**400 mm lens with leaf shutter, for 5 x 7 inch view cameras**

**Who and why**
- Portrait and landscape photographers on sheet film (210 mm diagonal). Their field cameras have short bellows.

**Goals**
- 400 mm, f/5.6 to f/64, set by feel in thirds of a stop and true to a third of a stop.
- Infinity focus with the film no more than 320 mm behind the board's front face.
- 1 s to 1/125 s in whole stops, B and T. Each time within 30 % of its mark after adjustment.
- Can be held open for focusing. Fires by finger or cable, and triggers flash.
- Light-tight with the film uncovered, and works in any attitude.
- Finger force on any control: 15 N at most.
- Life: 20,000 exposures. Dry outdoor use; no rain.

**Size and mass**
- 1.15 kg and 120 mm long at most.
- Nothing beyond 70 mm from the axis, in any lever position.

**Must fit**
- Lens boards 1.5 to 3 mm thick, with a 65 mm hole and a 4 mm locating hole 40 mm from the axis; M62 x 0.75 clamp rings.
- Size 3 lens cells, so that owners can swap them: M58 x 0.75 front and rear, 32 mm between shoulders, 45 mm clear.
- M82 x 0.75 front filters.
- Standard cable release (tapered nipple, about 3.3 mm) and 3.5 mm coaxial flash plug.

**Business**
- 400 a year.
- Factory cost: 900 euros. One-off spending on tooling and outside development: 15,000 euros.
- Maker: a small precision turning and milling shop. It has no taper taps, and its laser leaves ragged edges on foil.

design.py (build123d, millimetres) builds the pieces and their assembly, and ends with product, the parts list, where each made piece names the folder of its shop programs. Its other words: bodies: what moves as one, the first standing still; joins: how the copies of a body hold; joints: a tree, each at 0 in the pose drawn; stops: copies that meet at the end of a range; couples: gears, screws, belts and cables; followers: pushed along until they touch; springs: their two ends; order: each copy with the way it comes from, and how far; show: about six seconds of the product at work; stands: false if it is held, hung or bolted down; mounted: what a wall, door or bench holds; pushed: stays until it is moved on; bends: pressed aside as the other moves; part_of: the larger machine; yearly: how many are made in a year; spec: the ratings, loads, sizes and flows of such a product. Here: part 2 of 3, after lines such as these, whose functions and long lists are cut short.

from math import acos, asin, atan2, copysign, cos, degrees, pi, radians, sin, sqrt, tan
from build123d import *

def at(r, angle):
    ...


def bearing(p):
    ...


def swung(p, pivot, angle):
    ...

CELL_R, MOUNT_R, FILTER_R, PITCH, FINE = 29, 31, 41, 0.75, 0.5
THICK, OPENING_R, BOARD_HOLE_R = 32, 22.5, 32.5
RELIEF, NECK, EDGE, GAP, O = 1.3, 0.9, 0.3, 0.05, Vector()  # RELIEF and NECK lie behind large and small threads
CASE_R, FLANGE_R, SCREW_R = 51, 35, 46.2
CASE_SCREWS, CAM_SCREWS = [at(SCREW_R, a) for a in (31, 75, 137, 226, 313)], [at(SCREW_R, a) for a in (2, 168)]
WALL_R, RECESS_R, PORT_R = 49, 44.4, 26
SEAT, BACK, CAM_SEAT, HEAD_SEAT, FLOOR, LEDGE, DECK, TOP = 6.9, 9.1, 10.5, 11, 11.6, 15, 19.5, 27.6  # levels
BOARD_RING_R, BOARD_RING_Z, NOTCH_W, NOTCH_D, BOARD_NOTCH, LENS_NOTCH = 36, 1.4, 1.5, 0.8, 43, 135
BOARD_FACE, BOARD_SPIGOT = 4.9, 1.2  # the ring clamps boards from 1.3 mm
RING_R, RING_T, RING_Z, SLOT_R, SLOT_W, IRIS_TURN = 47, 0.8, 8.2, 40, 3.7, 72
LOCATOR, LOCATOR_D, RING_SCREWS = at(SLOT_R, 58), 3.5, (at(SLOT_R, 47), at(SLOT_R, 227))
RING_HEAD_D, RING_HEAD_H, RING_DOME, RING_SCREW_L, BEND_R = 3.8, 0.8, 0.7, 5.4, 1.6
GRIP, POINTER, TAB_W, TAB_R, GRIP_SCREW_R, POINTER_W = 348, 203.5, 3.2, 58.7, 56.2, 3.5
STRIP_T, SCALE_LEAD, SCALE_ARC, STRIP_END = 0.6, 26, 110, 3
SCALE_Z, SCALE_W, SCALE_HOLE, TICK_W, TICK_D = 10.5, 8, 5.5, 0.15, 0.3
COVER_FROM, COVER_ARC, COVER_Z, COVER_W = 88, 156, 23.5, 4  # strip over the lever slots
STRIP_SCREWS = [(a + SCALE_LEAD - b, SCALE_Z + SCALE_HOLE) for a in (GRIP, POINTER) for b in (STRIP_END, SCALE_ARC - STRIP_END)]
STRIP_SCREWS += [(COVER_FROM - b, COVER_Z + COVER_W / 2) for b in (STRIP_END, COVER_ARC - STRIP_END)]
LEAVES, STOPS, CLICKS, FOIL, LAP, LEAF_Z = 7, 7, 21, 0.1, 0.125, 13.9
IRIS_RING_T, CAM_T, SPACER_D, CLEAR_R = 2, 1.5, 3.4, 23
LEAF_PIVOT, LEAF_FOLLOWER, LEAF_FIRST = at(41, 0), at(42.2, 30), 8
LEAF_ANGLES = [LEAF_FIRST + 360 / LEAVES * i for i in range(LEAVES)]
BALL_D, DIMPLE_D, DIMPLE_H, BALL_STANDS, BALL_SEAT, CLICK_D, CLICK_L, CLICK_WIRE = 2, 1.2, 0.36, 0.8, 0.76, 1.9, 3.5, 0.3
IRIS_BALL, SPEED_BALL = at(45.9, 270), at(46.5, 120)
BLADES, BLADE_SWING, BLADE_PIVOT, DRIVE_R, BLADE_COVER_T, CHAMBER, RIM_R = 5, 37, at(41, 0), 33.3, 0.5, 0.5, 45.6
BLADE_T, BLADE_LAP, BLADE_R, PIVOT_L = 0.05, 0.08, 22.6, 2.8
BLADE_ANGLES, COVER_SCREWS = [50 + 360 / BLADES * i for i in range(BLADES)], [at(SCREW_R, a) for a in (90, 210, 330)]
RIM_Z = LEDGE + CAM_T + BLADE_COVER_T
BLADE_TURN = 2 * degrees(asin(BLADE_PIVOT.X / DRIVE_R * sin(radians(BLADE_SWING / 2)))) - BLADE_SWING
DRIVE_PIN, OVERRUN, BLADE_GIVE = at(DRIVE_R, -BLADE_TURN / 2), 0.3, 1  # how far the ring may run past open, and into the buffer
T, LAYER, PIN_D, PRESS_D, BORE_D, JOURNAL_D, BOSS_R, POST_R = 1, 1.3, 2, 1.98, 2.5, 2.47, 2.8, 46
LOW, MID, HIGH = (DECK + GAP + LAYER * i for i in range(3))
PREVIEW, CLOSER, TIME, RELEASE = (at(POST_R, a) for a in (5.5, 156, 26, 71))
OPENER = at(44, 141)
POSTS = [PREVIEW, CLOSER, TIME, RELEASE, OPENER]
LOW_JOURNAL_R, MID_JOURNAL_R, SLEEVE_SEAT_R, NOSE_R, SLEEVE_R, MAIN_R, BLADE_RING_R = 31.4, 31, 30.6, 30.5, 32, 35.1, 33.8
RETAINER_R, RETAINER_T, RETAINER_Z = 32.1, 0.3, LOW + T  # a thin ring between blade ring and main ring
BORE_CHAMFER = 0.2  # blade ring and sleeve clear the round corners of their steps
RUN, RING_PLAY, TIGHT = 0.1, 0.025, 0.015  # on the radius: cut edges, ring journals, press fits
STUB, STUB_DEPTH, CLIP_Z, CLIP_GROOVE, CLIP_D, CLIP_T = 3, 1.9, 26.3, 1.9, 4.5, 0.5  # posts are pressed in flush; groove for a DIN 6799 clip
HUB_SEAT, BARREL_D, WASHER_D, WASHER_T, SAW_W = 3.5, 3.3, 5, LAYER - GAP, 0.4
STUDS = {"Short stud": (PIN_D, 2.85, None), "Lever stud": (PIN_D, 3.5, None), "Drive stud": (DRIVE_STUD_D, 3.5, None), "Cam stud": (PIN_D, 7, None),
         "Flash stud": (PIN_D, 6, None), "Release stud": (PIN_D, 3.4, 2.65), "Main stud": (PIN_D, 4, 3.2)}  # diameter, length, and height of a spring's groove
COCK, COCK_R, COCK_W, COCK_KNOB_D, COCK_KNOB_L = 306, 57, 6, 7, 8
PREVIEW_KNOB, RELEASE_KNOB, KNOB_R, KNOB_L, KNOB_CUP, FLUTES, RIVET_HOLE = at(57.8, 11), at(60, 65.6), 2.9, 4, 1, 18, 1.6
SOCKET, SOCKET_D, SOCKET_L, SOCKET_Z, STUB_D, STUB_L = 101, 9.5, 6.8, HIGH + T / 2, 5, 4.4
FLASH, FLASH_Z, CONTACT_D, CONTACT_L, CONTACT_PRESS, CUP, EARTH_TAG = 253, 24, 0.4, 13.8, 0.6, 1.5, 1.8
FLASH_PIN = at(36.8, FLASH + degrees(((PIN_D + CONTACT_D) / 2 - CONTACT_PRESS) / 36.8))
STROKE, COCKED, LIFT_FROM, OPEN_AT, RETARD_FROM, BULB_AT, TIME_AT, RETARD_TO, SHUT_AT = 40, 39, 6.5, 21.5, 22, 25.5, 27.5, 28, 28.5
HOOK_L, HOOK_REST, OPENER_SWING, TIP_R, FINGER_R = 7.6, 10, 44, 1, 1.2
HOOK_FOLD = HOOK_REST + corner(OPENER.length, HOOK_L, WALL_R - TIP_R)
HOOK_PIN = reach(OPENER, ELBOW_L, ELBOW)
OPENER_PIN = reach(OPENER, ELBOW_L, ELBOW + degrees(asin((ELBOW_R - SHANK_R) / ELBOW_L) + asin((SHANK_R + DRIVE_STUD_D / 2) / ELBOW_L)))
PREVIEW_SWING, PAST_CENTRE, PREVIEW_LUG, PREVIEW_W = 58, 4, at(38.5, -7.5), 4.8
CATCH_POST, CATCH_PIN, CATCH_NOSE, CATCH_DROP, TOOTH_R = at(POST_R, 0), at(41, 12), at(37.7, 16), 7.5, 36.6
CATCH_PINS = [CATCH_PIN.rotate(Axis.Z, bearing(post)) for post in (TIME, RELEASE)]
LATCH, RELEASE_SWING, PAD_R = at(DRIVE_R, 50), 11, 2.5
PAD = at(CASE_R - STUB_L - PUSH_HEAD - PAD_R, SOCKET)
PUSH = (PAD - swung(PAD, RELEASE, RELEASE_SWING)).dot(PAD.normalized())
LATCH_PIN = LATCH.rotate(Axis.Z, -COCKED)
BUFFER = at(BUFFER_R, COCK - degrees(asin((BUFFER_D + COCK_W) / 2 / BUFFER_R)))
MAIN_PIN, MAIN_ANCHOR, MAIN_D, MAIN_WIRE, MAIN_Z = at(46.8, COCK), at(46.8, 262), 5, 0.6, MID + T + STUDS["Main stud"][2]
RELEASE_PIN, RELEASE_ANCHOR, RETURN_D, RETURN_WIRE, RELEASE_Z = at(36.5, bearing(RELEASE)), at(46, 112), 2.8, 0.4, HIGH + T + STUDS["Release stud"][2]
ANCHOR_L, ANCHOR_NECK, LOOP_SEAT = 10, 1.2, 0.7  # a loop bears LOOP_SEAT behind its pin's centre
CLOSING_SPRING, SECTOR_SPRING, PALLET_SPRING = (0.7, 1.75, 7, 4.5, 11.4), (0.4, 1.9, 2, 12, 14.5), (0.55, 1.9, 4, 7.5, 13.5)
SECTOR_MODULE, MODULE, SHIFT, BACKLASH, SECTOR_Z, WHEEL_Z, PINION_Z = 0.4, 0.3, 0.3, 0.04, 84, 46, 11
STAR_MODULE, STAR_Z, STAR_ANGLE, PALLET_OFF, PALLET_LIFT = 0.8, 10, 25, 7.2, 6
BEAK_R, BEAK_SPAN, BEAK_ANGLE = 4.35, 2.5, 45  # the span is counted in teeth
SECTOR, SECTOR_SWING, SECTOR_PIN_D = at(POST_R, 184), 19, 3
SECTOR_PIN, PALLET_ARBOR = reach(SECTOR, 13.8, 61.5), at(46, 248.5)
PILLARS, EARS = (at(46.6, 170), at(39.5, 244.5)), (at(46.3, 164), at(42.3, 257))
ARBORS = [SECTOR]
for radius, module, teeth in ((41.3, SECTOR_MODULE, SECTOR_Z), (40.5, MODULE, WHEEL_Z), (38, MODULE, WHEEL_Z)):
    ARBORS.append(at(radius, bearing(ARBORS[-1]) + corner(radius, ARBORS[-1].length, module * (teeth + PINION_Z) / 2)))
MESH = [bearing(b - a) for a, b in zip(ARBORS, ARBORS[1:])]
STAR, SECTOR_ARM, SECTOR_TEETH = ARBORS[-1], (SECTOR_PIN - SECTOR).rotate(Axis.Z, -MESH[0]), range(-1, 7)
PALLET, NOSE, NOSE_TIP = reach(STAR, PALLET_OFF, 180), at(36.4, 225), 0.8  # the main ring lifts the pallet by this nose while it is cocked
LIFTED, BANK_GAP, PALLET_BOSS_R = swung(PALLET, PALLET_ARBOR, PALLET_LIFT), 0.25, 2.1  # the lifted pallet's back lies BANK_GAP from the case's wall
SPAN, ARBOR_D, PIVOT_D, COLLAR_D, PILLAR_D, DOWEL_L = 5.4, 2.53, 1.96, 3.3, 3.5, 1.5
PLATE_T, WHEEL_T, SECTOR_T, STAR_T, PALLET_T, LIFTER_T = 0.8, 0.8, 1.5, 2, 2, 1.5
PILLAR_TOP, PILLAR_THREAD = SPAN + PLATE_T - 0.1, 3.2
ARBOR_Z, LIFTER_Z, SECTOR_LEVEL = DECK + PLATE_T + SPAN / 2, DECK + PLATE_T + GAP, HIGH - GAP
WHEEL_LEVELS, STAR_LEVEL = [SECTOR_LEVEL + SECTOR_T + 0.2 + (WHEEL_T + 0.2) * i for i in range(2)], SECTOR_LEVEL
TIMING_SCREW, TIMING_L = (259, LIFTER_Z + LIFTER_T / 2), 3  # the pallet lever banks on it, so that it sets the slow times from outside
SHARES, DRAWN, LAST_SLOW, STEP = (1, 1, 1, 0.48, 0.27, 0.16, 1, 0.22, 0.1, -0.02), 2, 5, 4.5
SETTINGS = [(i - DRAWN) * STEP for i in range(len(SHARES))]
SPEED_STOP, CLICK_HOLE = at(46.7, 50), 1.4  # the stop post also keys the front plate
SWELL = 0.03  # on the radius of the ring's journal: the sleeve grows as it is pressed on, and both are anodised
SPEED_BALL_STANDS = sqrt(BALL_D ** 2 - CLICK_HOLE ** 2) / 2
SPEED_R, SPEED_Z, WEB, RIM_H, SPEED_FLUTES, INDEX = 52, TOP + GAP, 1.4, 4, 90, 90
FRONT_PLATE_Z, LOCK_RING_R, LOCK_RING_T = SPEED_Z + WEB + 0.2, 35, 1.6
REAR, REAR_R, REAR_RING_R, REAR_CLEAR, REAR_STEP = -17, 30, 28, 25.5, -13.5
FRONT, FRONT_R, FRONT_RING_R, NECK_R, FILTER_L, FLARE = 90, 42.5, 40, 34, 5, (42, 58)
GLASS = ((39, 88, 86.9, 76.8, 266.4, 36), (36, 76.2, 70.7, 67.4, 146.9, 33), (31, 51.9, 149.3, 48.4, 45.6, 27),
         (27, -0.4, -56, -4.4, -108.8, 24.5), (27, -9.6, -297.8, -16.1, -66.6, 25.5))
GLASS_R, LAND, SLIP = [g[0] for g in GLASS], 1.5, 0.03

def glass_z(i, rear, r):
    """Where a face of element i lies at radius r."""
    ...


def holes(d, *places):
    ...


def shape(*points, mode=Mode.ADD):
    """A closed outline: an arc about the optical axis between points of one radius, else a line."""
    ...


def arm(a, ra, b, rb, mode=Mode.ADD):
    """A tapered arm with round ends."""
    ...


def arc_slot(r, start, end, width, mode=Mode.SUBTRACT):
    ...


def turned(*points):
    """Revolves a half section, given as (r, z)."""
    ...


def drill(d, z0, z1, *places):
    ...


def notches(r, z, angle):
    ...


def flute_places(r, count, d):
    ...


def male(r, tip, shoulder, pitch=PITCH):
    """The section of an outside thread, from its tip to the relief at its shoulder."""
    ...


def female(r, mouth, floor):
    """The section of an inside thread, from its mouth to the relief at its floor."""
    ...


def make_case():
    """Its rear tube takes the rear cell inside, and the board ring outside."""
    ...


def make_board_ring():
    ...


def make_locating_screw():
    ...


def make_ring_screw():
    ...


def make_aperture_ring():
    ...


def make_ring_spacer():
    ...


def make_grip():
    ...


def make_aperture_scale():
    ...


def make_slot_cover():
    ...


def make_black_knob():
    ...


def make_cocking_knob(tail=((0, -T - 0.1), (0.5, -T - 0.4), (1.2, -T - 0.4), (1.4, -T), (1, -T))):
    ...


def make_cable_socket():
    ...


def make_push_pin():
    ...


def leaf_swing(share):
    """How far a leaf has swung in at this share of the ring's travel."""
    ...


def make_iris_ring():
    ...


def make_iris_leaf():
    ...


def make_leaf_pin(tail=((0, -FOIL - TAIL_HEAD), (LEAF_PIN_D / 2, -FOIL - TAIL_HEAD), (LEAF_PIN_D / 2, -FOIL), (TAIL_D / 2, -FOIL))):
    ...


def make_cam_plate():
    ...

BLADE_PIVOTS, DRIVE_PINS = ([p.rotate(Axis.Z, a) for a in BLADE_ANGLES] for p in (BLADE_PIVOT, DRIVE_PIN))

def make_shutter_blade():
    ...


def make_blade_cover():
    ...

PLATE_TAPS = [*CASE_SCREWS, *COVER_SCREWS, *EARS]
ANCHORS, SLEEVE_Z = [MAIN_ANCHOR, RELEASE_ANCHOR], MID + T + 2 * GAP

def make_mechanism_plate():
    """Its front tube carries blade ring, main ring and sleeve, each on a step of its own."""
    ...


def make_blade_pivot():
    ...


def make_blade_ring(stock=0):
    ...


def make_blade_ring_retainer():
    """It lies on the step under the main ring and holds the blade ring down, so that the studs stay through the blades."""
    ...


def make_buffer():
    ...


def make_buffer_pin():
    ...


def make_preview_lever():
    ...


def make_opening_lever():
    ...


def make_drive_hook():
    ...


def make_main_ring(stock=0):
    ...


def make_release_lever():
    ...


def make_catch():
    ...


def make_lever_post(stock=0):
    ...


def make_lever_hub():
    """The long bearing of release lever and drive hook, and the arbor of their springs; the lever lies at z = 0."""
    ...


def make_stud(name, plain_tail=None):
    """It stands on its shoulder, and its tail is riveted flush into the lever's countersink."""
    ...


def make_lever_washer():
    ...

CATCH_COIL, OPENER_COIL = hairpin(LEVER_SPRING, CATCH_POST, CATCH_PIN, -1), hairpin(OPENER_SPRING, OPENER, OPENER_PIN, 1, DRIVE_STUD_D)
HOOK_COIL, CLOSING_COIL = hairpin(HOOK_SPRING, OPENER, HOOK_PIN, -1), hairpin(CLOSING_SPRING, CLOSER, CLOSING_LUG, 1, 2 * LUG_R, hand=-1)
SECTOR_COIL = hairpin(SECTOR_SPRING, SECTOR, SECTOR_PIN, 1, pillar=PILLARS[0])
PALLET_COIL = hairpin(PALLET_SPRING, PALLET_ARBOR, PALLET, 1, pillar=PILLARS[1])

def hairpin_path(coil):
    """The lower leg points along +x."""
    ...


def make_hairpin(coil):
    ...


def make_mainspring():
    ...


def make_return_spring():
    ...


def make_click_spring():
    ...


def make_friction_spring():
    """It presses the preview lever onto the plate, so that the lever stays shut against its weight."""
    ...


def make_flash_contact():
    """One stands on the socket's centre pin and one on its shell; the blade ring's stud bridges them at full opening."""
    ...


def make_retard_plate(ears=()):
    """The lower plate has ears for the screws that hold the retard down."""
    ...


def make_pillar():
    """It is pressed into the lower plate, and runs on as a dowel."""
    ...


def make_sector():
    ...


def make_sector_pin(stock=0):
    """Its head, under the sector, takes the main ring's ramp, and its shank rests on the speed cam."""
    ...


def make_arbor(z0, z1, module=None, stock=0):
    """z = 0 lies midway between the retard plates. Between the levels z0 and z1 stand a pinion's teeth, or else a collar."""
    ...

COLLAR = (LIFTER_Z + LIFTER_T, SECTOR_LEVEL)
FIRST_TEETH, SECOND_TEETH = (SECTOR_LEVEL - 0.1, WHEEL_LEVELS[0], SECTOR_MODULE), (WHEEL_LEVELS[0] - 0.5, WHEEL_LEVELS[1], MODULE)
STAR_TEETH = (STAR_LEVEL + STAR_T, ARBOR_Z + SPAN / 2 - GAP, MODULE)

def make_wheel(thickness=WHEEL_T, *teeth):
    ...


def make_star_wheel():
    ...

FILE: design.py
def make_pallet():
    """Its pivot is the origin, and the star wheel lies toward -x. Its wings give it the inertia that sets the beat.
    When it is lifted they bank on the case's wall, so that neither beak can fall into the star."""
    centre, way = Vector(-PALLET_OFF, 0), BEAK_SPAN * 180 / STAR_Z
    beak = centre + at(BEAK_R, way)
    outer = beak + at(2.1, way + BEAK_ANGLE)  # no tooth reaches past this face, however deep the beak drops
    back = [(sqrt(WALL_R ** 2 - y ** 2) - LIFTED.length - BANK_GAP, y) for y in (outer.Y, 0)]
    side = [(-1.9, 0), (-1.9, 2), beak + at(1.3, way - BEAK_ANGLE), beak, outer, *back]
    side = [tuple(Vector(p))[:2] for p in side]
    with BuildPart() as pallet:
        with BuildSketch():
            Polygon(*[(x, -y) for x, y in side[:-1]], *side[:0:-1], align=None)
            holes(BORE_D, O)
        extrude(amount=PALLET_T)
    return pallet.part


def make_pallet_lever():
    tail = at(CASE_R - TIMING_L - 1.2, TIMING_SCREW[0])
    with BuildPart() as lever:
        with BuildSketch():
            arm(PALLET_ARBOR, 2.4, PALLET, PALLET_BOSS_R)
            arm(PALLET_ARBOR, 2.4, tail, 1.2)
            arm(PALLET, PALLET_BOSS_R, NOSE, NOSE_TIP)
            holes(BORE_D, PALLET_ARBOR)
            holes(PRESS_D, PALLET)
        extrude(amount=LIFTER_T)
    return lever.part


def make_pallet_stud():
    head, top = LIFTER_T + PALLET_T + 2 * GAP, SPEED_Z + 1 - LIFTER_Z
    with BuildPart() as stud:
        turned((0, 0), (0.85, 0), (1, 0.15), (1, LIFTER_T), (JOURNAL_D / 2, LIFTER_T), (JOURNAL_D / 2, head), (1.7, head), (1.7, head + 0.4), (1, head + 0.4), (1, top), (0, top))
    return stud.part


# Speed setting
def cam_window(pins, rim):
    """A window whose inner edge holds a pin's centre at each (place, setting), and which is free out to radius rim."""
    track = [at(p.length, bearing(p) + setting + flat) for p, setting in pins for flat in (-0.6, 0.6)]
    track = [p for i, p in enumerate(track) if i in (0, len(track) - 1) or abs(track[i - 1].length - p.length) + abs(track[i + 1].length - p.length) > 1e-6]
    with BuildSketch() as window:
        shape(*track, at(rim, bearing(track[-1])), at(rim, bearing(track[0]) - 4))
        offset(amount=PIN_D / 2)
    return window.sketch


SPEED_CLICKS = [SPEED_BALL.rotate(Axis.Z, a) for a in SETTINGS]

def make_speed_ring():
    dropped = [swung(p, post, CATCH_DROP) for p, post in zip(CATCH_PINS, (TIME, RELEASE))]
    catches = [(dropped[0], SETTINGS[0]), (CATCH_PINS[0], SETTINGS[1]), (CATCH_PINS[0], SETTINGS[-1]),
               (dropped[1], SETTINGS[0]), (dropped[1], SETTINGS[1]), (CATCH_PINS[1], SETTINGS[2]), (CATCH_PINS[1], SETTINGS[-1] + 1)]
    steps = [(swung(SECTOR_PIN, SECTOR, -SECTOR_SWING * share), a) for share, a in zip(SHARES, SETTINGS)]
    clear = swung(PALLET, PALLET_ARBOR, -2)
    lifts = [(p, SETTINGS[i]) for p, *ends in ((LIFTED, 0, DRAWN - 1), (clear, DRAWN, LAST_SLOW), (LIFTED, LAST_SLOW + 1, -1)) for i in ends]
    bore, spare = SLEEVE_R + RING_PLAY + SWELL, degrees(RUN / SPEED_STOP.length)
    with BuildPart() as ring:
        turned((bore, 0), (SPEED_R - EDGE, 0), (SPEED_R, EDGE), (SPEED_R, RIM_H - EDGE), (SPEED_R - EDGE, RIM_H), (WALL_R, RIM_H), (WALL_R, WEB), (bore, WEB))
        with BuildSketch():
            add(cam_window(catches, 43.6))
            add(cam_window(steps, SECTOR_PIN.length + 0.5))
            add(cam_window(lifts, LIFTED.length + 0.4))
            arc_slot(SPEED_STOP.length, bearing(SPEED_STOP) + SETTINGS[0] + spare, bearing(SPEED_STOP) + SETTINGS[-1] - spare, PIN_D + 2 * RUN, Mode.ADD)
        extrude(amount=WEB, mode=Mode.SUBTRACT)
        drill(CLICK_HOLE, 0, WEB, *SPEED_CLICKS)
        drill(2, 0, RIM_H, *flute_places(SPEED_R, SPEED_FLUTES, 2))
        with Locations(Rot(0, 0, INDEX) * Pos((WALL_R + SPEED_R) / 2, 0, RIM_H)):
            Box(4, 1, 2 * TICK_D, mode=Mode.SUBTRACT)
    return ring.part


def make_click_post():
    top = SPEED_Z - 0.2 - DECK
    floor = SPEED_Z - SPEED_BALL_STANDS - BALL_SEAT - CLICK_L - DECK
    with BuildPart() as post:
        turned((0, -2.4), (0.85, -2.4), (1, -2.25), (1, 0), (1.9, 0), (1.9, top), (BALL_D / 2 + GAP, top), (BALL_D / 2 + GAP, floor), (0, floor))
    return post.part

def make_stop_post():
    stub, body, top = STUB / 2 + TIGHT, SPEED_Z - 0.2 - DECK, FRONT_PLATE_Z + T - DECK
    with BuildPart() as post:
        turned((0, -2.4), (stub - 0.1, -2.4), (stub, -2.3), (stub, 0), (2, 0), (2, body), (PIN_D / 2, body), (PIN_D / 2, top - 0.2), (PIN_D / 2 - 0.2, top), (0, top))
    return post.part


def make_sleeve():
    """It is pressed on, keeps both rings in place, and centres the speed ring."""
    bore, top = SLEEVE_SEAT_R - TIGHT, FRONT_PLATE_Z - SLEEVE_Z
    with BuildPart() as sleeve:
        turned((bore, BORE_CHAMFER), (bore + BORE_CHAMFER, 0), (SLEEVE_R, 0), (SLEEVE_R, top), (bore, top))
    return sleeve.part


SPEED_TICKS = [(at(44, INDEX - a), at(48, INDEX - a)) for a in SETTINGS]


def make_front_plate():
    with BuildPart() as plate:
        with BuildSketch():
            Circle(WALL_R - 0.2)
            holes(2 * (NOSE_R + RUN))
            holes(PIN_D + RUN, SPEED_STOP)
        extrude(amount=T)
        with BuildSketch(Plane.XY.offset(T)):
            for a, b in SPEED_TICKS:
                with Locations((a + b) / 2):
                    Rectangle((b - a).length, TICK_W, rotation=bearing(a))
        extrude(amount=-TICK_D, mode=Mode.SUBTRACT)
    return plate.part


def make_lock_ring():
    with BuildPart() as ring:
        turned((NOSE_R, 0), (LOCK_RING_R, 0), (LOCK_RING_R, LOCK_RING_T - EDGE), (LOCK_RING_R - EDGE, LOCK_RING_T), (NOSE_R, LOCK_RING_T))
        notches(LOCK_RING_R - 2, LOCK_RING_T, 0)
    return ring.part


# Cells
REAR_SEAT, REAR_GRIP = glass_z(3, False, GLASS_R[3]), glass_z(4, True, REAR_CLEAR)
FRONT_SEAT, FRONT_GRIP = glass_z(2, True, GLASS_R[2]), glass_z(0, False, GLASS_R[0] - LAND)


def make_rear_barrel():
    bore = GLASS_R[3] + SLIP
    with BuildPart() as barrel:
        turned(*male(CELL_R, SEAT, 0), (REAR_R, 0), (REAR_R, REAR + EDGE), (REAR_R - EDGE, REAR), *female(CELL_R, REAR, REAR_STEP),
               *female(REAR_RING_R, REAR_STEP, REAR_GRIP + 2), (bore, REAR_GRIP + 2), (bore, REAR_SEAT), (GLASS[3][5], REAR_SEAT), (GLASS[3][5], SEAT))
    return barrel.part


def make_rear_spacer():
    with BuildPart() as spacer:
        z0, z1 = glass_z(4, False, REAR_CLEAR), glass_z(3, True, REAR_CLEAR)
        turned((REAR_CLEAR, z0), (GLASS_R[3], z0), (GLASS_R[3], z1), (REAR_CLEAR, z1))
    return spacer.part


def make_rear_retainer():
    with BuildPart() as ring:
        turned((REAR_CLEAR, REAR_GRIP), (REAR_CLEAR, REAR_STEP + 0.5), (REAR_CLEAR + 0.5, REAR_STEP), (REAR_RING_R - EDGE, REAR_STEP), (REAR_RING_R, REAR_STEP + EDGE),
               (REAR_RING_R, REAR_GRIP))
        notches(REAR_CLEAR, REAR_STEP, LENS_NOTCH)
    return ring.part


def make_front_barrel():
    r1, r2, r3 = (r + SLIP for r in GLASS_R[:3])
    step, second = FRONT - FILTER_L, glass_z(1, False, GLASS_R[1])
    with BuildPart() as barrel:
        turned(*male(CELL_R, THICK - 6.5, THICK), (NECK_R, THICK), (NECK_R, FLARE[0]), (FRONT_R, FLARE[1]), (FRONT_R, FRONT - EDGE), (FRONT_R - EDGE, FRONT),
               *female(FILTER_R, FRONT, step), *female(FRONT_RING_R, step, FRONT_GRIP - 2), (r1, FRONT_GRIP - 2), (r1, second + 1), (r2, second), (r2, 54), (r3, 45), (r3, FRONT_SEAT),
               (GLASS[2][5], FRONT_SEAT), (PORT_R, THICK), (PORT_R, THICK - 6.5))
    return barrel.part


def make_cone_spacer():
    r0, r1 = GLASS_R[2] - LAND, GLASS_R[1]
    z0, z1 = glass_z(2, False, r0), glass_z(1, True, r1)
    with BuildPart() as spacer:
        turned((r0, z0), (GLASS_R[2], z0), (r1, 55), (r1, z1), (r1 - 2, z1), (r1 - 2, 55), (r0, z0 + 1))
    return spacer.part


def make_front_spacer():
    r0, r1 = GLASS_R[1] - LAND, GLASS_R[0]
    z0, z1 = glass_z(1, False, r0), glass_z(0, True, r1)
    with BuildPart() as spacer:
        turned((r0, z0), (r1 - 2, z0), (r1, z0 + 2), (r1, z1), (r1 - 2, z1), (r1 - 2, z0 + 5), (r0, z0 + 1))
    return spacer.part


def make_front_retainer():
    r, top = GLASS_R[0] - LAND, FRONT_GRIP + 5
    with BuildPart() as ring:
        turned((r, FRONT_GRIP), (FRONT_RING_R, FRONT_GRIP), (FRONT_RING_R, top - EDGE), (FRONT_RING_R - EDGE, top), (r + 0.8, top), (r, FRONT_GRIP + 1))
        notches(r, top, 0)
    return ring.part


# Bought parts
def make_glass(i):
    r, land = GLASS[i][0], GLASS[i][5]
    with BuildPart() as glass:
        with BuildSketch(Plane.XZ):
            with BuildLine():
                for rear in (False, True):
                    end = land if (GLASS[i][4 if rear else 2] > 0) == rear else r
                    ThreePointArc(*[(x, glass_z(i, rear, x)) for x in (0, end / 2, end)])
                    if end < r:
                        Line((end, glass_z(i, rear, r)), (r, glass_z(i, rear, r)))
                for x in (0, r):
                    Line((x, glass_z(i, False, x)), (x, glass_z(i, True, x)))
            make_face()
        revolve(axis=Axis.Z)
    return glass.part


def make_screw(length, head=3.2, height=1, dome=0.5):
    """M1.6, with a pan head unless another is given."""
    with BuildPart() as screw:
        turned((0, -length), (0.8, -length), (0.8, 0), (head / 2, 0), (head / 2, height), (0, height))
        fillet(screw.edges().sort_by(Axis.Z)[-1], dome)
        with Locations((0, 0, height)):
            Box(head, SAW_W, height, mode=Mode.SUBTRACT)
    return screw.part


def make_set_screw(length=TIMING_L):
    with BuildPart() as screw:
        turned((0, -length), (0.6, -length), (0.8, 0.2 - length), (0.8, 0), (0, 0))
        with BuildSketch():
            RegularPolygon(0.35, 6, major_radius=False)
        extrude(amount=-0.7, mode=Mode.SUBTRACT)
    return screw.part


def make_anchor():
    r, neck = PIN_D / 2, ANCHOR_L - ANCHOR_NECK
    with BuildPart() as pin:
        turned((0, 0), (r - 0.2, 0), (r, 0.2), (r, neck - 0.4), (LOOP_SEAT, neck - 0.4), (LOOP_SEAT, neck + 0.4), (r, neck + 0.4), (r, ANCHOR_L - 0.2), (r - 0.2, ANCHOR_L), (0, ANCHOR_L))
    return pin.part


def make_clip():
    with BuildPart() as clip:
        with BuildSketch():
            Circle(CLIP_D / 2)
            holes(CLIP_GROOVE)
            Polygon((0, -0.8), (0.8, -0.8), (2.5, -1), (2.5, 1), (0.8, 0.8), (0, 0.8), align=None, mode=Mode.SUBTRACT)
        extrude(amount=CLIP_T)
    return clip.part


def make_rivet(grip):
    with BuildPart() as rivet:
        turned((0, 0.9), (0.8, 0.65), (1.3, 0), (0.75, 0), (0.75, -grip), (1.3, -grip), (0.8, -grip - 0.65), (0, -grip - 0.9))
    return rivet.part


def make_flash_socket():
    with BuildPart() as socket:  # coaxial PC terminal, with a solder cup on its insulated centre pin and one on its shell
        turned((0, -CUP), (CONTACT_D / 2 + 0.02, -CUP), (CONTACT_D / 2 + 0.02, -2 * CUP), (0.7, -2 * CUP), (0.7, -2), (STUB_D / 2, -2),
               (STUB_D / 2, 0), (3.2, 0), (3.2, 2), (1.75, 2), (1.75, -1), (0.6, -1), (0.6, 1.5), (0, 1.5))
        with Locations((-EARTH_TAG, 0, -2.5)):
            Cylinder(0.6, 1)
        drill(CONTACT_D + 0.04, -2 * CUP, -CUP, Vector(-EARTH_TAG, 0))
    return socket.part


LENS = Plane((0, 0, CASE_R + STRIP_T + 1), x_dir=(-1, 0, 0), z_dir=(0, 1, 0)).location
OVER = Rot(180, 0, 0)


def on(z, p=O, turn=0):
    return LENS * Pos(p.X, p.Y, z) * Rot(0, 0, turn)


def radial(r, angle, z):
    return on(z, at(r, angle), angle) * Rot(0, 90, 0)


def hooked(z, p, q):
    return on(z, p + (q - p).normalized() * PIN_D / 2, bearing(q - p)) * Rot(0, 90, 0)


LEAF_PLACES = [on(LEAF_Z + LAP * i, turn=a) for i, a in enumerate(LEAF_ANGLES)]
COIL_Z, HOOK_COIL_Z, UPPER_PLATE_Z = HIGH + T + GAP, MID + T + 1.55, DECK + PLATE_T + SPAN
COILS = [(TIME, COIL_Z, CATCH_COIL[0] + bearing(TIME)), (RELEASE, COIL_Z, CATCH_COIL[0] + bearing(RELEASE))]
CLOSING_Z = LOW + T / 2 - CLOSING_SPRING[0]  # its lower leg runs under the main ring
WASHERS = [(LOW, TIME), (LOW, RELEASE), (CLIP_Z - WASHER_T, PREVIEW), (CLIP_Z - WASHER_T - GAP, OPENER)]
BALL_Z = (RING_Z + RING_T + BALL_STANDS, SPEED_Z - SPEED_BALL_STANDS)

if __name__ == "__main__":
    leaf, leaf_pin, blade, post, washer = make_iris_leaf(), make_leaf_pin(), make_shutter_blade(), make_lever_post(), make_lever_washer()
    scale, knob, catch, pillar, wheel, arbor = make_aperture_scale(), make_black_knob(), make_catch(), make_pillar(), make_wheel(), make_arbor(*COLLAR)
    lever_spring, click_spring, spacer, hub, clip = make_hairpin(CATCH_COIL), make_click_spring(), make_ring_spacer(), make_lever_hub(), make_clip()
    anchor = make_anchor()
    assembly = Compound(children=[
        on(0) * make_case(),  # Case-1
        on(0) * make_board_ring(),  # Board ring-1
        on(BACK, LOCATOR, 120) * OVER * make_locating_screw(),  # Locating screw-1
        on(RING_Z) * make_aperture_ring(),  # Aperture ring-1
        *[on(RING_Z + RING_T, p) * spacer for p in RING_SCREWS],  # Ring spacer
        *[on(RING_Z, p, a) * OVER * make_ring_screw() for p, a in zip(RING_SCREWS, (75, 170))],  # Ring screw
        on(RING_Z + RING_T, turn=GRIP) * make_grip(),  # Grip-1
        on(RING_Z, at(GRIP_SCREW_R, GRIP), 80) * OVER * make_screw(5),  # Grip screw-1
        *[on(SCALE_Z, turn=a + SCALE_LEAD) * scale for a in (GRIP, POINTER)],  # Aperture scale
        on(COVER_Z, turn=COVER_FROM) * make_slot_cover(),  # Slot cover-1
        *[radial(CASE_R + STRIP_T, a, z) * make_screw(2.5) for a, z in STRIP_SCREWS],  # Strip screw
        on(FLOOR + GAP) * make_iris_ring(),  # Iris ring-1
        *[place * leaf for place in LEAF_PLACES],  # Iris leaf
        *[place * Pos(LEAF_FOLLOWER) * Pos(0, 0, FOIL) * leaf_pin for place in LEAF_PLACES],  # Leaf pin
        *[place * Pos(LEAF_PIVOT) * OVER * leaf_pin for place in LEAF_PLACES],  # Leaf pin
        on(LEDGE) * make_cam_plate(),  # Cam plate-1
        *[on(CAM_SEAT, p) * OVER * make_screw(6, 3, 1.1, 0.2) for p in CAM_SCREWS],  # Cam screw
        on(LEDGE + CAM_T) * make_blade_cover(),  # Blade cover-1
        *[on(LEDGE + CAM_T, p) * OVER * make_screw(2.5) for p in COVER_SCREWS],  # Cover screw
        *[on(RIM_Z + GAP + BLADE_LAP * i, turn=a) * blade for i, a in enumerate(BLADE_ANGLES)],  # Shutter blade
        on(0) * make_mechanism_plate(),  # Mechanism plate-1
        *[on(HEAD_SEAT, p) * OVER * make_screw(8, 3, 1.1, 0.2) for p in CASE_SCREWS],  # Case screw
        *[on(DECK - PIVOT_L, p) * make_blade_pivot() for p in BLADE_PIVOTS],  # Blade pivot
        on(LOW) * make_blade_ring(),  # Blade ring-1
        on(RETAINER_Z) * make_blade_ring_retainer(),  # Blade ring retainer-1
        *[place * make_stud("Short stud") for place in [on(LOW, p) * OVER for p in DRIVE_PINS] + [on(MID + T, LATCH_PIN)]],  # Short stud
        on(LOW) * make_preview_lever(),  # Preview lever-1
        on(LOW) * make_opening_lever(),  # Opening lever-1
        on(MID) * make_drive_hook(),  # Drive hook-1
        on(LOW + T, OPENER_PIN) * make_stud("Drive stud"),  # Drive stud-1
        on(MID + T, HOOK_PIN) * make_stud("Lever stud"),  # Lever stud-1
        on(MID) * make_main_ring(),  # Main ring-1
        on(MID + T, MAIN_PIN) * make_stud("Main stud"),  # Main stud-1
        on(MID + T, at(COCK_R, COCK)) * make_cocking_knob(),  # Cocking knob-1
        on(HIGH) * make_release_lever(),  # Release lever-1

        *[on(z, p) * OVER * knob for z, p in ((LOW, PREVIEW_KNOB), (HIGH, RELEASE_KNOB))],  # Black knob
        *[on(z + T, p) * make_rivet(T + KNOB_L - KNOB_CUP) for z, p in ((LOW, PREVIEW_KNOB), (HIGH, RELEASE_KNOB))],  # Rivet
        on(MID, turn=bearing(TIME)) * catch,  # Time catch-1
        on(MID, turn=bearing(RELEASE)) * catch,  # Bulb catch-1
        *[on(MID + T, p) * make_stud("Cam stud") for p in CATCH_PINS],  # Cam stud
        *[on(DECK, p) * post for p in POSTS],  # Lever post
        *[on(CLIP_Z, p, bearing(p)) * clip for p in POSTS],  # Clip
        *[on(z, p) * hub for z, p in ((MID, OPENER), (HIGH, RELEASE), (HIGH, TIME))],  # Lever hub
        *[on(z, p) * washer for z, p in WASHERS],  # Lever washer
        *[on(z, p, a) * lever_spring for p, z, a in COILS],  # Lever spring
        on(MID + T, OPENER, OPENER_COIL[0]) * make_hairpin(OPENER_COIL),  # Opener spring-1
        on(HOOK_COIL_Z, OPENER, HOOK_COIL[0]) * make_hairpin(HOOK_COIL),  # Hook spring-1
        on(CLOSING_Z, CLOSER, CLOSING_COIL[0]) * make_hairpin(CLOSING_COIL),  # Closing spring-1
        on(LOW + T, PREVIEW) * make_friction_spring(),  # Friction spring-1
        on(LOW + T, FLASH_PIN) * make_stud("Flash stud"),  # Flash stud-1
        on(HIGH + T, RELEASE_PIN) * make_stud("Release stud"),  # Release stud-1
        on(MAIN_Z + ANCHOR_NECK - ANCHOR_L, MAIN_ANCHOR) * anchor,  # Main anchor-1
        on(RELEASE_Z + ANCHOR_NECK - ANCHOR_L, RELEASE_ANCHOR) * anchor,  # Release anchor-1
        hooked(MAIN_Z, MAIN_ANCHOR, MAIN_PIN) * make_mainspring(),  # Mainspring-1
        hooked(RELEASE_Z, RELEASE_ANCHOR, RELEASE_PIN) * make_return_spring(),  # Return spring-1
        on(DECK, BUFFER) * make_buffer(),  # Buffer-1
        on(DECK, BUFFER) * make_buffer_pin(),  # Buffer pin-1
        on(DECK) * make_retard_plate(EARS),  # Retard base-1
        on(UPPER_PLATE_Z) * make_retard_plate(),  # Retard plate-1
        *[on(DECK + PLATE_T, p) * pillar for p in PILLARS],  # Pillar
        *[on(z + PLATE_T, p) * make_screw(2.5) for z, p in zip((UPPER_PLATE_Z, UPPER_PLATE_Z, DECK, DECK), PILLARS + EARS)],  # Retard screw
        radial(CASE_R, *TIMING_SCREW) * make_set_screw(),  # Timing screw-1

        on(ARBOR_Z, SECTOR) * arbor,  # Sector arbor-1
        on(ARBOR_Z, PALLET_ARBOR) * arbor,  # Pallet arbor-1
        on(SECTOR_LEVEL, SECTOR, MESH[0]) * make_sector(),  # Sector-1
        on(SECTOR_LEVEL, SECTOR_PIN) * make_sector_pin(),  # Sector pin-1
        on(SECTOR_LEVEL + SECTOR_T, SECTOR, SECTOR_COIL[0]) * make_hairpin(SECTOR_COIL),  # Sector spring-1
        on(ARBOR_Z, ARBORS[1], MESH[0]) * make_arbor(*FIRST_TEETH),  # First pinion-1
        on(ARBOR_Z, ARBORS[2], MESH[1]) * make_arbor(*SECOND_TEETH),  # Pinion-1
        on(ARBOR_Z, STAR, MESH[2]) * make_arbor(*STAR_TEETH),  # Star pinion-1
        *[on(z, p, a) * wheel for z, p, a in zip(WHEEL_LEVELS, ARBORS[1:], MESH[1:])],  # Wheel
        on(STAR_LEVEL, STAR, bearing(STAR)) * make_star_wheel(),  # Star wheel-1
        on(LIFTER_Z + LIFTER_T + GAP, PALLET, bearing(STAR)) * make_pallet(),  # Pallet-1
        on(LIFTER_Z) * make_pallet_lever(),  # Pallet lever-1
        on(LIFTER_Z, PALLET) * make_pallet_stud(),  # Pallet stud-1
        on(SECTOR_LEVEL, PALLET_ARBOR, PALLET_COIL[0]) * make_hairpin(PALLET_COIL),  # Pallet spring-1
        on(DECK, SPEED_STOP) * make_stop_post(),  # Stop post-1
        on(DECK, SPEED_BALL) * make_click_post(),  # Click post-1
        *[on(z, p) * Sphere(BALL_D / 2) for z, p in zip(BALL_Z, (IRIS_BALL, SPEED_BALL))],  # Click ball
        *[on(z, p) * click_spring for z, p in ((BALL_Z[0] + BALL_SEAT, IRIS_BALL), (BALL_Z[1] - BALL_SEAT - CLICK_L, SPEED_BALL))],  # Click spring
        radial(CASE_R, SOCKET, SOCKET_Z) * make_cable_socket(),  # Cable socket-1
        radial(CASE_R - STUB_L, SOCKET, SOCKET_Z) * make_push_pin(),  # Push pin-1
        radial(CASE_R, FLASH, FLASH_Z) * make_flash_socket(),  # Flash socket-1
        *[radial(CASE_R - CUP - CONTACT_L, FLASH, z) * make_flash_contact() for z in (FLASH_Z, FLASH_Z + EARTH_TAG)],  # Flash contact
        on(SLEEVE_Z) * make_sleeve(),  # Sleeve-1
        on(SPEED_Z) * make_speed_ring(),  # Speed ring-1
        on(FRONT_PLATE_Z) * make_front_plate(),  # Front plate-1
        on(FRONT_PLATE_Z + T) * make_lock_ring(),  # Lock ring-1
        on(0) * make_rear_barrel(),  # Rear barrel-1
        on(0) * make_rear_spacer(),  # Rear spacer-1
        on(0) * make_rear_retainer(),  # Rear retainer-1
        on(0) * make_front_barrel(),  # Front barrel-1
        on(0) * make_cone_spacer(),  # Cone spacer-1
        on(0) * make_front_spacer(),  # Front spacer-1
        on(0) * make_front_retainer(),  # Front retainer-1
        on(0) * make_glass(0),  # First element-1
        on(0) * make_glass(1),  # Second element-1
        on(0) * make_glass(2),  # Third element-1
        on(0) * make_glass(3),  # Fourth element-1
        on(0) * make_glass(4),  # Fifth element-1
    ])


def point(p, z):
    return list(on(z, p).position)


def thread(is_male, r, pitch, z0, z1, p=O):
    return {"male": is_male, "d": 2 * r, "pitch": pitch, "from": [p.X, p.Y, z0], "to": [p.X, p.Y, z1]}


def wall_thread(angle, z):
    return {"male": False, "d": STUB_D, "pitch": FINE, "from": [*tuple(at(CASE_R, angle))[:2], z], "to": [*tuple(at(WALL_R, angle))[:2], z]}


def made(material, finish, *names):
    return {name: {"folder": name.lower().replace(" ", "_"), "material": material, "finish": finish} for name in names}


def screw(name, length):
    return {"bought": f"{name} M1.6x{length}", "material": "steel", "finish": "nickel", "threads": [thread(True, 0.8, 0.35, 0, -length)]}


def copies(name, *numbers):
    return [f"{name}-{n}" for n in numbers or [1]]


def hinge(name, p, z, span=None, base="frame", **more):
    return {"name": name, "type": "hinge", "on": base, "moves": name, "at": point(p, z), "axis": AHEAD, **({"range": span} if span else {}), **more}


def slide(name, p, z, axis, travel, **more):
    return {"name": name, "type": "slide", "on": "frame", "moves": name, "at": point(p, z), "axis": axis, "range": [0, travel], **more}


def tension(copy, body, z, anchor, pin):
    end = (pin - anchor).normalized() * PIN_D / 2
    return {"copy": copy, "from": ["frame", point(anchor + end, z)], "to": [body, point(pin - end, z)]}


def torsion(copy, body, coil, side, post, z, turn):
    wall, lever = [list((on(z, post, turn) * Pos(hairpin_path(coil) @ t)).position) for t in (0, 1)][::side * coil[-1]]
    return {"copy": copy, "from": ["frame", wall], "to": [body, lever]}


def outward(angle):
    return [-cos(radians(angle)), 0, sin(radians(angle))]


def put(*names, way=None, travel=40):
    return {"put": list(names), "from": way or AHEAD, "travel": travel}


def group(name, *steps):
    return {"group": name, "steps": list(steps)}


AHEAD, BEHIND = [0, 1, 0], [0, -1, 0]
ALUMINIUM, STRIP, BLACK = "aluminium 6061-T6", "stainless spring steel 301", "black anodised"
EACH_LEAF, EACH_BLADE, EACH_POST = range(1, LEAVES + 1), range(1, BLADES + 1), range(1, len(POSTS) + 1)
TORSION = ("Lever spring", "Opener spring", "Hook spring", "Closing spring", "Sector spring", "Pallet spring")
pieces = {
    **made(ALUMINIUM, BLACK, "Case", "Board ring", "Cam plate", "Mechanism plate", "Sleeve", "Front plate", "Lock ring", "Rear barrel", "Rear spacer",
           "Rear retainer", "Front barrel", "Cone spacer", "Front spacer", "Front retainer"),
    **made(ALUMINIUM, "aluminium", "Speed ring"),
    **made("aluminium 5052-H32", "aluminium", "Aperture scale"),
    **made("aluminium 5052-H32", BLACK, "Slot cover"),
    **made("spring steel", "blackened steel", "Iris leaf", "Shutter blade", "Blade cover", "Blade ring retainer"),
    **made("spring steel", "steel", "Mainspring", "Return spring", "Click spring", "Friction spring", *TORSION),
    **made(STRIP, "stainless steel", "Blade ring", "Main ring", "Preview lever", "Release lever", "Opening lever", "Drive hook", "Time catch", "Sector", "Wheel", "Pallet", "Pallet lever"),
    **made("stainless steel 303", "stainless steel", "Push pin", "Blade pivot", "Sector arbor", "Star pinion", "Pillar", "Pallet stud", "Stop post", "Buffer pin"),
    **made("stainless steel 304", "polished stainless steel", "Aperture ring"),
    **made("stainless steel 420", "stainless steel", "Lever post", "Sector pin", "First pinion", "Pinion"),
    **made("case-hardening steel 16MnCr5", "blackened steel", *STUDS),
    **made(ALUMINIUM, "aluminium", "Cocking knob"),
    **made("brass C260", "brass", "Leaf pin", "Retard base", "Retard plate", "Star wheel"),
    **made("brass C260", "blackened brass", "Iris ring"),
    **made("brass C260", "silver", "Flash stud"),
    **made("brass C360", "brass", "Locating screw", "Ring spacer", "Lever washer", "Lever hub", "Click post"),
    **made("brass C360", "nickel", "Cable socket", "Ring screw"),
    **made("brass C360", "blackened brass", "Black knob"),
    **made("acetal (POM)", "black plastic", "Grip"),
    **made("rubber FKM", "black rubber", "Buffer"),
    **made("phosphor bronze", "silver", "Flash contact"),
    **{name: screw("slotted pan head screw ISO 1580", n) for name, n in (("Grip screw", 5), ("Strip screw", 2.5), ("Cover screw", 2.5), ("Retard screw", 2.5))},
    **{name: screw("slotted cheese head screw ISO 1207", n) for name, n in (("Case screw", 8), ("Cam screw", 6))},
    **{name: {"bought": f"grooved pin with neck DIN 1469 2x{ANCHOR_L}", "material": "steel", "finish": "steel"} for name in ("Release anchor", "Main anchor")},
    "Timing screw": {"bought": f"ISO4026 M1.6x{TIMING_L}"}, "Clip": {"bought": "DIN6799 1.9", "flexible": True},
    "Rivet": {"bought": "RIVET 1.5x4", "finish": "blackened steel"}, "Click ball": {"bought": "BALL 2"},
    "Flash socket": {"bought": "PC flash socket M5x0.5 with earth tag", "material": "brass", "finish": "nickel", "grams": 0.7, "threads": [thread(True, STUB_D / 2, FINE, 0, -2)]},
    **{f"{nth} element": {"bought": f"coated lens element {2 * r} mm, {kind}", "material": "glass", "finish": "clear", "grams": grams} for nth, r, kind, grams in
       zip(("First", "Second", "Third", "Fourth", "Fifth"), GLASS_R, ("crown 620603", "crown 589613", "flint 699301", "flint 806409", "flint 620364"), (138, 83, 64, 55, 35))},
}
pieces["Bulb catch"], pieces["Pallet arbor"] = pieces["Time catch"], pieces["Sector arbor"]
for name in ("Leaf pin", "Cocking knob", *STUDS):
    pieces[name]["set"] = True
for name in (*TORSION, "Flash contact"):
    pieces[name]["flexible"] = True
for name, threads in {
    "Case": [thread(True, MOUNT_R, PITCH, 0, SEAT - RELIEF), thread(False, CELL_R, PITCH, 0, BACK - RELIEF), thread(False, 0.8, 0.35, BACK, FLOOR, LOCATOR), wall_thread(FLASH, FLASH_Z)],
    "Board ring": [thread(False, MOUNT_R, PITCH, BOARD_RING_Z + NOTCH_D, BOARD_FACE + BOARD_SPIGOT)],
    "Locating screw": [thread(True, 0.8, 0.35, -NECK, BACK - FLOOR)],
    "Ring screw": [thread(True, 1, 0.4, -NECK, -RING_SCREW_L)],
    "Iris ring": [thread(False, 1, 0.4, 0, IRIS_RING_T, p) for p in RING_SCREWS],
    "Cam plate": [thread(False, 0.8, 0.35, 0, CAM_T, p) for p in CAM_SCREWS],
    "Pillar": [thread(False, 0.8, 0.35, PILLAR_TOP, PILLAR_TOP - PILLAR_THREAD)],
    "Mechanism plate": [thread(False, CELL_R, PITCH, THICK, THICK - 8 + RELIEF), thread(True, NOSE_R, FINE, THICK, FRONT_PLATE_Z),
                        *[thread(False, 0.8, 0.35, DECK, RIM_Z, p) for p in PLATE_TAPS]],
    "Lock ring": [thread(False, NOSE_R, FINE, 0, LOCK_RING_T)],
    "Rear barrel": [thread(True, CELL_R, PITCH, SEAT, RELIEF), thread(False, REAR_RING_R, FINE, REAR_STEP, REAR_GRIP + 2 - RELIEF)],
    "Rear retainer": [thread(True, REAR_RING_R, FINE, REAR_STEP, REAR_GRIP)],
    "Front barrel": [thread(True, CELL_R, PITCH, THICK - 6.5, THICK - RELIEF), thread(False, FRONT_RING_R, PITCH, FRONT - FILTER_L, FRONT_GRIP - 2 + RELIEF)],
    "Front retainer": [thread(True, FRONT_RING_R, PITCH, FRONT_GRIP, FRONT_GRIP + 5)],
}.items():
    pieces[name]["threads"] = threads

IN_PLATE = [*copies("Blade pivot", *EACH_BLADE), *copies("Lever post", *EACH_POST), "Release anchor-1", "Main anchor-1", "Stop post-1", "Click post-1"]
PRESSED = [("Sector pin-1", "Sector-1"), ("Sector arbor-1", "Sector-1"), ("First pinion-1", "Wheel-1"), ("Pinion-1", "Wheel-2"), ("Star pinion-1", "Star wheel-1"),
           ("Pallet stud-1", "Pallet lever-1"), ("Pallet arbor-1", "Pallet lever-1"), ("Pillar-1", "Retard base-1"), ("Pillar-2", "Retard base-1"),
           ("Lever hub-1", "Drive hook-1"), ("Lever hub-2", "Release lever-1"), ("Cable socket-1", "Case-1"),
           *[(pin, "Mechanism plate-1") for pin in (*IN_PLATE, "Buffer pin-1", "Sleeve-1")]]
RIVETED = [("Cocking knob-1", "Main ring-1"), ("Short stud-6", "Main ring-1"), ("Main stud-1", "Main ring-1"), ("Flash stud-1", "Blade ring-1"), ("Release stud-1", "Release lever-1"),
           ("Drive stud-1", "Opening lever-1"), ("Lever stud-1", "Drive hook-1"), ("Cam stud-1", "Time catch-1"), ("Cam stud-2", "Bulb catch-1"),
           *[(stud, "Blade ring-1") for stud in copies("Short stud", *EACH_BLADE)],
           *[(pin, f"Iris leaf-{n}") for n in EACH_LEAF for pin in copies("Leaf pin", n, n + LEAVES)]]

product = {
    "name": "400 mm f/5.6 view camera lens in a size 3 leaf shutter", "yearly": 400, "pieces": pieces,
    "stands": False, "part_of": "view camera", "mounted": ["Case-1"],
    "bodies": {
        "frame": ["Case-1"],
        "aperture": ["Aperture ring-1", "Iris ring-1", "Grip-1", "Grip screw-1", *copies("Ring spacer", 1, 2), *copies("Ring screw", 1, 2)],
        **{f"leaf {n}": [f"Iris leaf-{n}", *copies("Leaf pin", n, n + LEAVES)] for n in EACH_LEAF},
        "blade ring": ["Blade ring-1", "Flash stud-1", *copies("Short stud", *EACH_BLADE)],
        **{f"blade {n}": [f"Shutter blade-{n}"] for n in EACH_BLADE},
        "preview": ["Preview lever-1", "Black knob-1", "Rivet-1"], "release": ["Release lever-1", "Black knob-2", "Rivet-2", "Release stud-1", "Lever hub-2"],
        "cock": ["Main ring-1", "Cocking knob-1", "Short stud-6", "Main stud-1"], "cable": ["Push pin-1"],
        "opener": ["Opening lever-1", "Drive stud-1"], "hook": ["Drive hook-1", "Lever stud-1", "Lever hub-1"],
        "time": ["Time catch-1", "Cam stud-1"], "bulb": ["Bulb catch-1", "Cam stud-2"], "speed": ["Speed ring-1"],
        "sector": ["Sector-1", "Sector arbor-1", "Sector pin-1"], "first wheel": ["First pinion-1", "Wheel-1"], "second wheel": ["Pinion-1", "Wheel-2"],
        "star": ["Star pinion-1", "Star wheel-1"], "pallet lever": ["Pallet lever-1", "Pallet stud-1", "Pallet arbor-1"], "pallet": ["Pallet-1"],
        "iris click": ["Click ball-1"], "speed click": ["Click ball-2"]},

    "joins": [*[[a, b, "press"] for a, b in PRESSED], *[[a, b, "stake"] for a, b in RIVETED], *[[f"Clip-{n}", f"Lever post-{n}", "snap"] for n in EACH_POST],
              *[[wire, "Flash socket-1", "solder"] for wire in copies("Flash contact", 1, 2)], ["Timing screw-1", "Case-1", "glue"]],  # the screw is lacquered once the times are set
    "joints": [
        hinge("aperture", O, RING_Z, [-IRIS_TURN, 0], holds_by=["Click ball-1", "Aperture ring-1"]),
        *[hinge(f"leaf {n}", LEAF_PIVOT.rotate(Axis.Z, a), LEAF_Z, [-1, leaf_swing(1) + 1], "aperture") for n, a in zip(EACH_LEAF, LEAF_ANGLES)],
        hinge("blade ring", O, LOW, [-OVERRUN, BLADE_TURN]),
        *[hinge(f"blade {n}", p, RIM_Z) for n, p in zip(EACH_BLADE, BLADE_PIVOTS)],
        hinge("preview", PREVIEW, LOW, [-PREVIEW_SWING, 0], holds_by=["Preview lever-1", "Blade ring-1"]),
        hinge("cock", O, MID, [0, STROKE], holds_by=["Short stud-6", "Release lever-1"]),
        hinge("opener", OPENER, LOW, [0, OPENER_SWING + 1]),
        hinge("hook", OPENER, MID, [-HOOK_FOLD, 0], "opener"),
        slide("cable", PAD, SOCKET_Z, outward(SOCKET + 180), PUSH), hinge("release", RELEASE, HIGH, [0, RELEASE_SWING]),
        hinge("time", TIME, MID, [-14, CATCH_DROP]), hinge("bulb", RELEASE, MID, [-2, CATCH_DROP]),
        hinge("speed", O, SPEED_Z, [-SETTINGS[-1], -SETTINGS[0]], holds_by=["Click ball-2", "Speed ring-1"]),
        hinge("sector", SECTOR, SECTOR_LEVEL, [-SECTOR_SWING, 1]),
        *[hinge(name, p, ARBOR_Z) for name, p in zip(("first wheel", "second wheel", "star"), ARBORS[1:])],
        hinge("pallet lever", PALLET_ARBOR, LIFTER_Z, [0, PALLET_LIFT + 0.5]), hinge("pallet", PALLET, STAR_LEVEL, [-10, 10], "pallet lever"),
        slide("iris click", IRIS_BALL, BALL_Z[0], AHEAD, 0.3), slide("speed click", SPEED_BALL, BALL_Z[1], BEHIND, 0.4)],
    "stops": [{"joint": joint, "at": value, "between": list(pair)} for joint, values, pair in (
        ("aperture", (-IRIS_TURN, 0), ("Aperture ring-1", "Locating screw-1")), ("preview", (-PREVIEW_SWING, 0), ("Preview lever-1", "Case-1")),
        ("cock", (0,), ("Main ring-1", "Buffer-1")), ("cock", (STROKE,), ("Main ring-1", "Case-1")), ("blade ring", (BLADE_TURN,), ("Blade ring-1", "Buffer-1")),
        ("pallet lever", (0,), ("Pallet lever-1", "Timing screw-1")),
        ("release", (RELEASE_SWING,), ("Release lever-1", "Sleeve-1")), ("speed", (-SETTINGS[-1], -SETTINGS[0]), ("Speed ring-1", "Stop post-1")),
        ("hook", (0,), ("Drive hook-1", "Drive stud-1")), ("hook", (-HOOK_FOLD,), ("Drive hook-1", "Case-1")), ("cable", (0,), ("Push pin-1", "Cable socket-1"))) for value in values],

    "couples": [{"follows": follower, "drive": driver, "ratio": -ratio, "between": pair} for follower, driver, ratio, *pair in (
        *[(f"blade {n}", "blade ring", BLADE_SWING / BLADE_TURN, f"Shutter blade-{n}", f"Short stud-{n}") for n in EACH_BLADE],
        ("first wheel", "sector", SECTOR_Z / PINION_Z, "First pinion-1", "Sector-1"), ("second wheel", "first wheel", WHEEL_Z / PINION_Z, "Pinion-1", "Wheel-1"),
        ("star", "second wheel", WHEEL_Z / PINION_Z, "Star pinion-1", "Wheel-2"))],
    # On B and T the catches also stop the main ring by its teeth, and the speed cam also lifts the pallet lever by its stud
    "followers": [
        *[{"joint": joint, "between": list(between), "toward": toward} for joint, toward, *between in (
            ("release", -1, "Release lever-1", "Push pin-1", "Short stud-6"), ("opener", -1, "Drive hook-1", "Main ring-1"),
            ("blade ring", 1, "Blade ring-1", "Preview lever-1", "Opening lever-1"), ("time", 1, "Cam stud-1", "Speed ring-1", "Release lever-1"),
            ("bulb", 1, "Cam stud-2", "Speed ring-1", "Release lever-1"), ("sector", -1, "Sector pin-1", "Speed ring-1", "Main ring-1"),
            ("pallet lever", -1, "Pallet lever-1", "Main ring-1"),
            ("iris click", -1, "Click ball-1", "Aperture ring-1"), ("speed click", -1, "Click ball-2", "Speed ring-1"))],
        *[{"joint": joint, "between": list(between), "pushed": True} for joint, *between in (
            ("pallet", "Pallet-1", "Star wheel-1", "Case-1"), *[(f"leaf {n}", f"Leaf pin-{n}", "Cam plate-1") for n in EACH_LEAF])]],
    "springs": [
        tension("Mainspring-1", "cock", MAIN_Z, MAIN_ANCHOR, MAIN_PIN), tension("Return spring-1", "release", RELEASE_Z, RELEASE_ANCHOR, RELEASE_PIN),
        *[torsion(f"Lever spring-{n}", body, CATCH_COIL, -1, *place) for n, body, place in zip((1, 2), ("time", "bulb"), COILS)],
        *[torsion(f"{name} spring-1", body, coil, side, post, z, coil[0]) for name, body, coil, side, post, z in (
            ("Opener", "opener", OPENER_COIL, 1, OPENER, MID + T), ("Hook", "hook", HOOK_COIL, -1, OPENER, HOOK_COIL_Z), ("Closing", "blade ring", CLOSING_COIL, 1, CLOSER, CLOSING_Z),
            ("Sector", "sector", SECTOR_COIL, 1, SECTOR, SECTOR_LEVEL + SECTOR_T), ("Pallet", "pallet lever", PALLET_COIL, 1, PALLET_ARBOR, SECTOR_LEVEL))],
        {"copy": "Friction spring-1", "from": ["frame", point(PREVIEW, CLIP_Z - WASHER_T)], "to": ["frame", point(PREVIEW, LOW + T)]},
        *[{"copy": f"Click spring-{n}", "from": ["frame", point(p, z + s * (BALL_SEAT + CLICK_L))], "to": [body, point(p, z + s * BALL_SEAT)]}
          for n, body, p, z, s in ((1, "iris click", IRIS_BALL, BALL_Z[0], 1), (2, "speed click", SPEED_BALL, BALL_Z[1], -1))]],
    "bends": [[wire, "Flash stud-1"] for wire in copies("Flash contact", 1, 2)],
    "order": [
        put("Case-1"), put("Iris ring-1"),
        *[step for n in EACH_LEAF for step in (group(f"leaf {n}", put(f"Iris leaf-{n}"), put(f"Leaf pin-{n}"), put(f"Leaf pin-{n + LEAVES}", way=BEHIND)), put(f"@leaf {n}"))],
        put("Cam plate-1"), put(*copies("Cam screw", 1, 2), way=BEHIND),
        group("blade ring", put("Blade ring-1"), put("Flash stud-1"), put(*copies("Short stud", *EACH_BLADE), way=BEHIND)),
        group("opener", put("Opening lever-1"), put("Drive stud-1")), group("main ring", put("Main ring-1"), put("Short stud-6", "Main stud-1", "Cocking knob-1")),
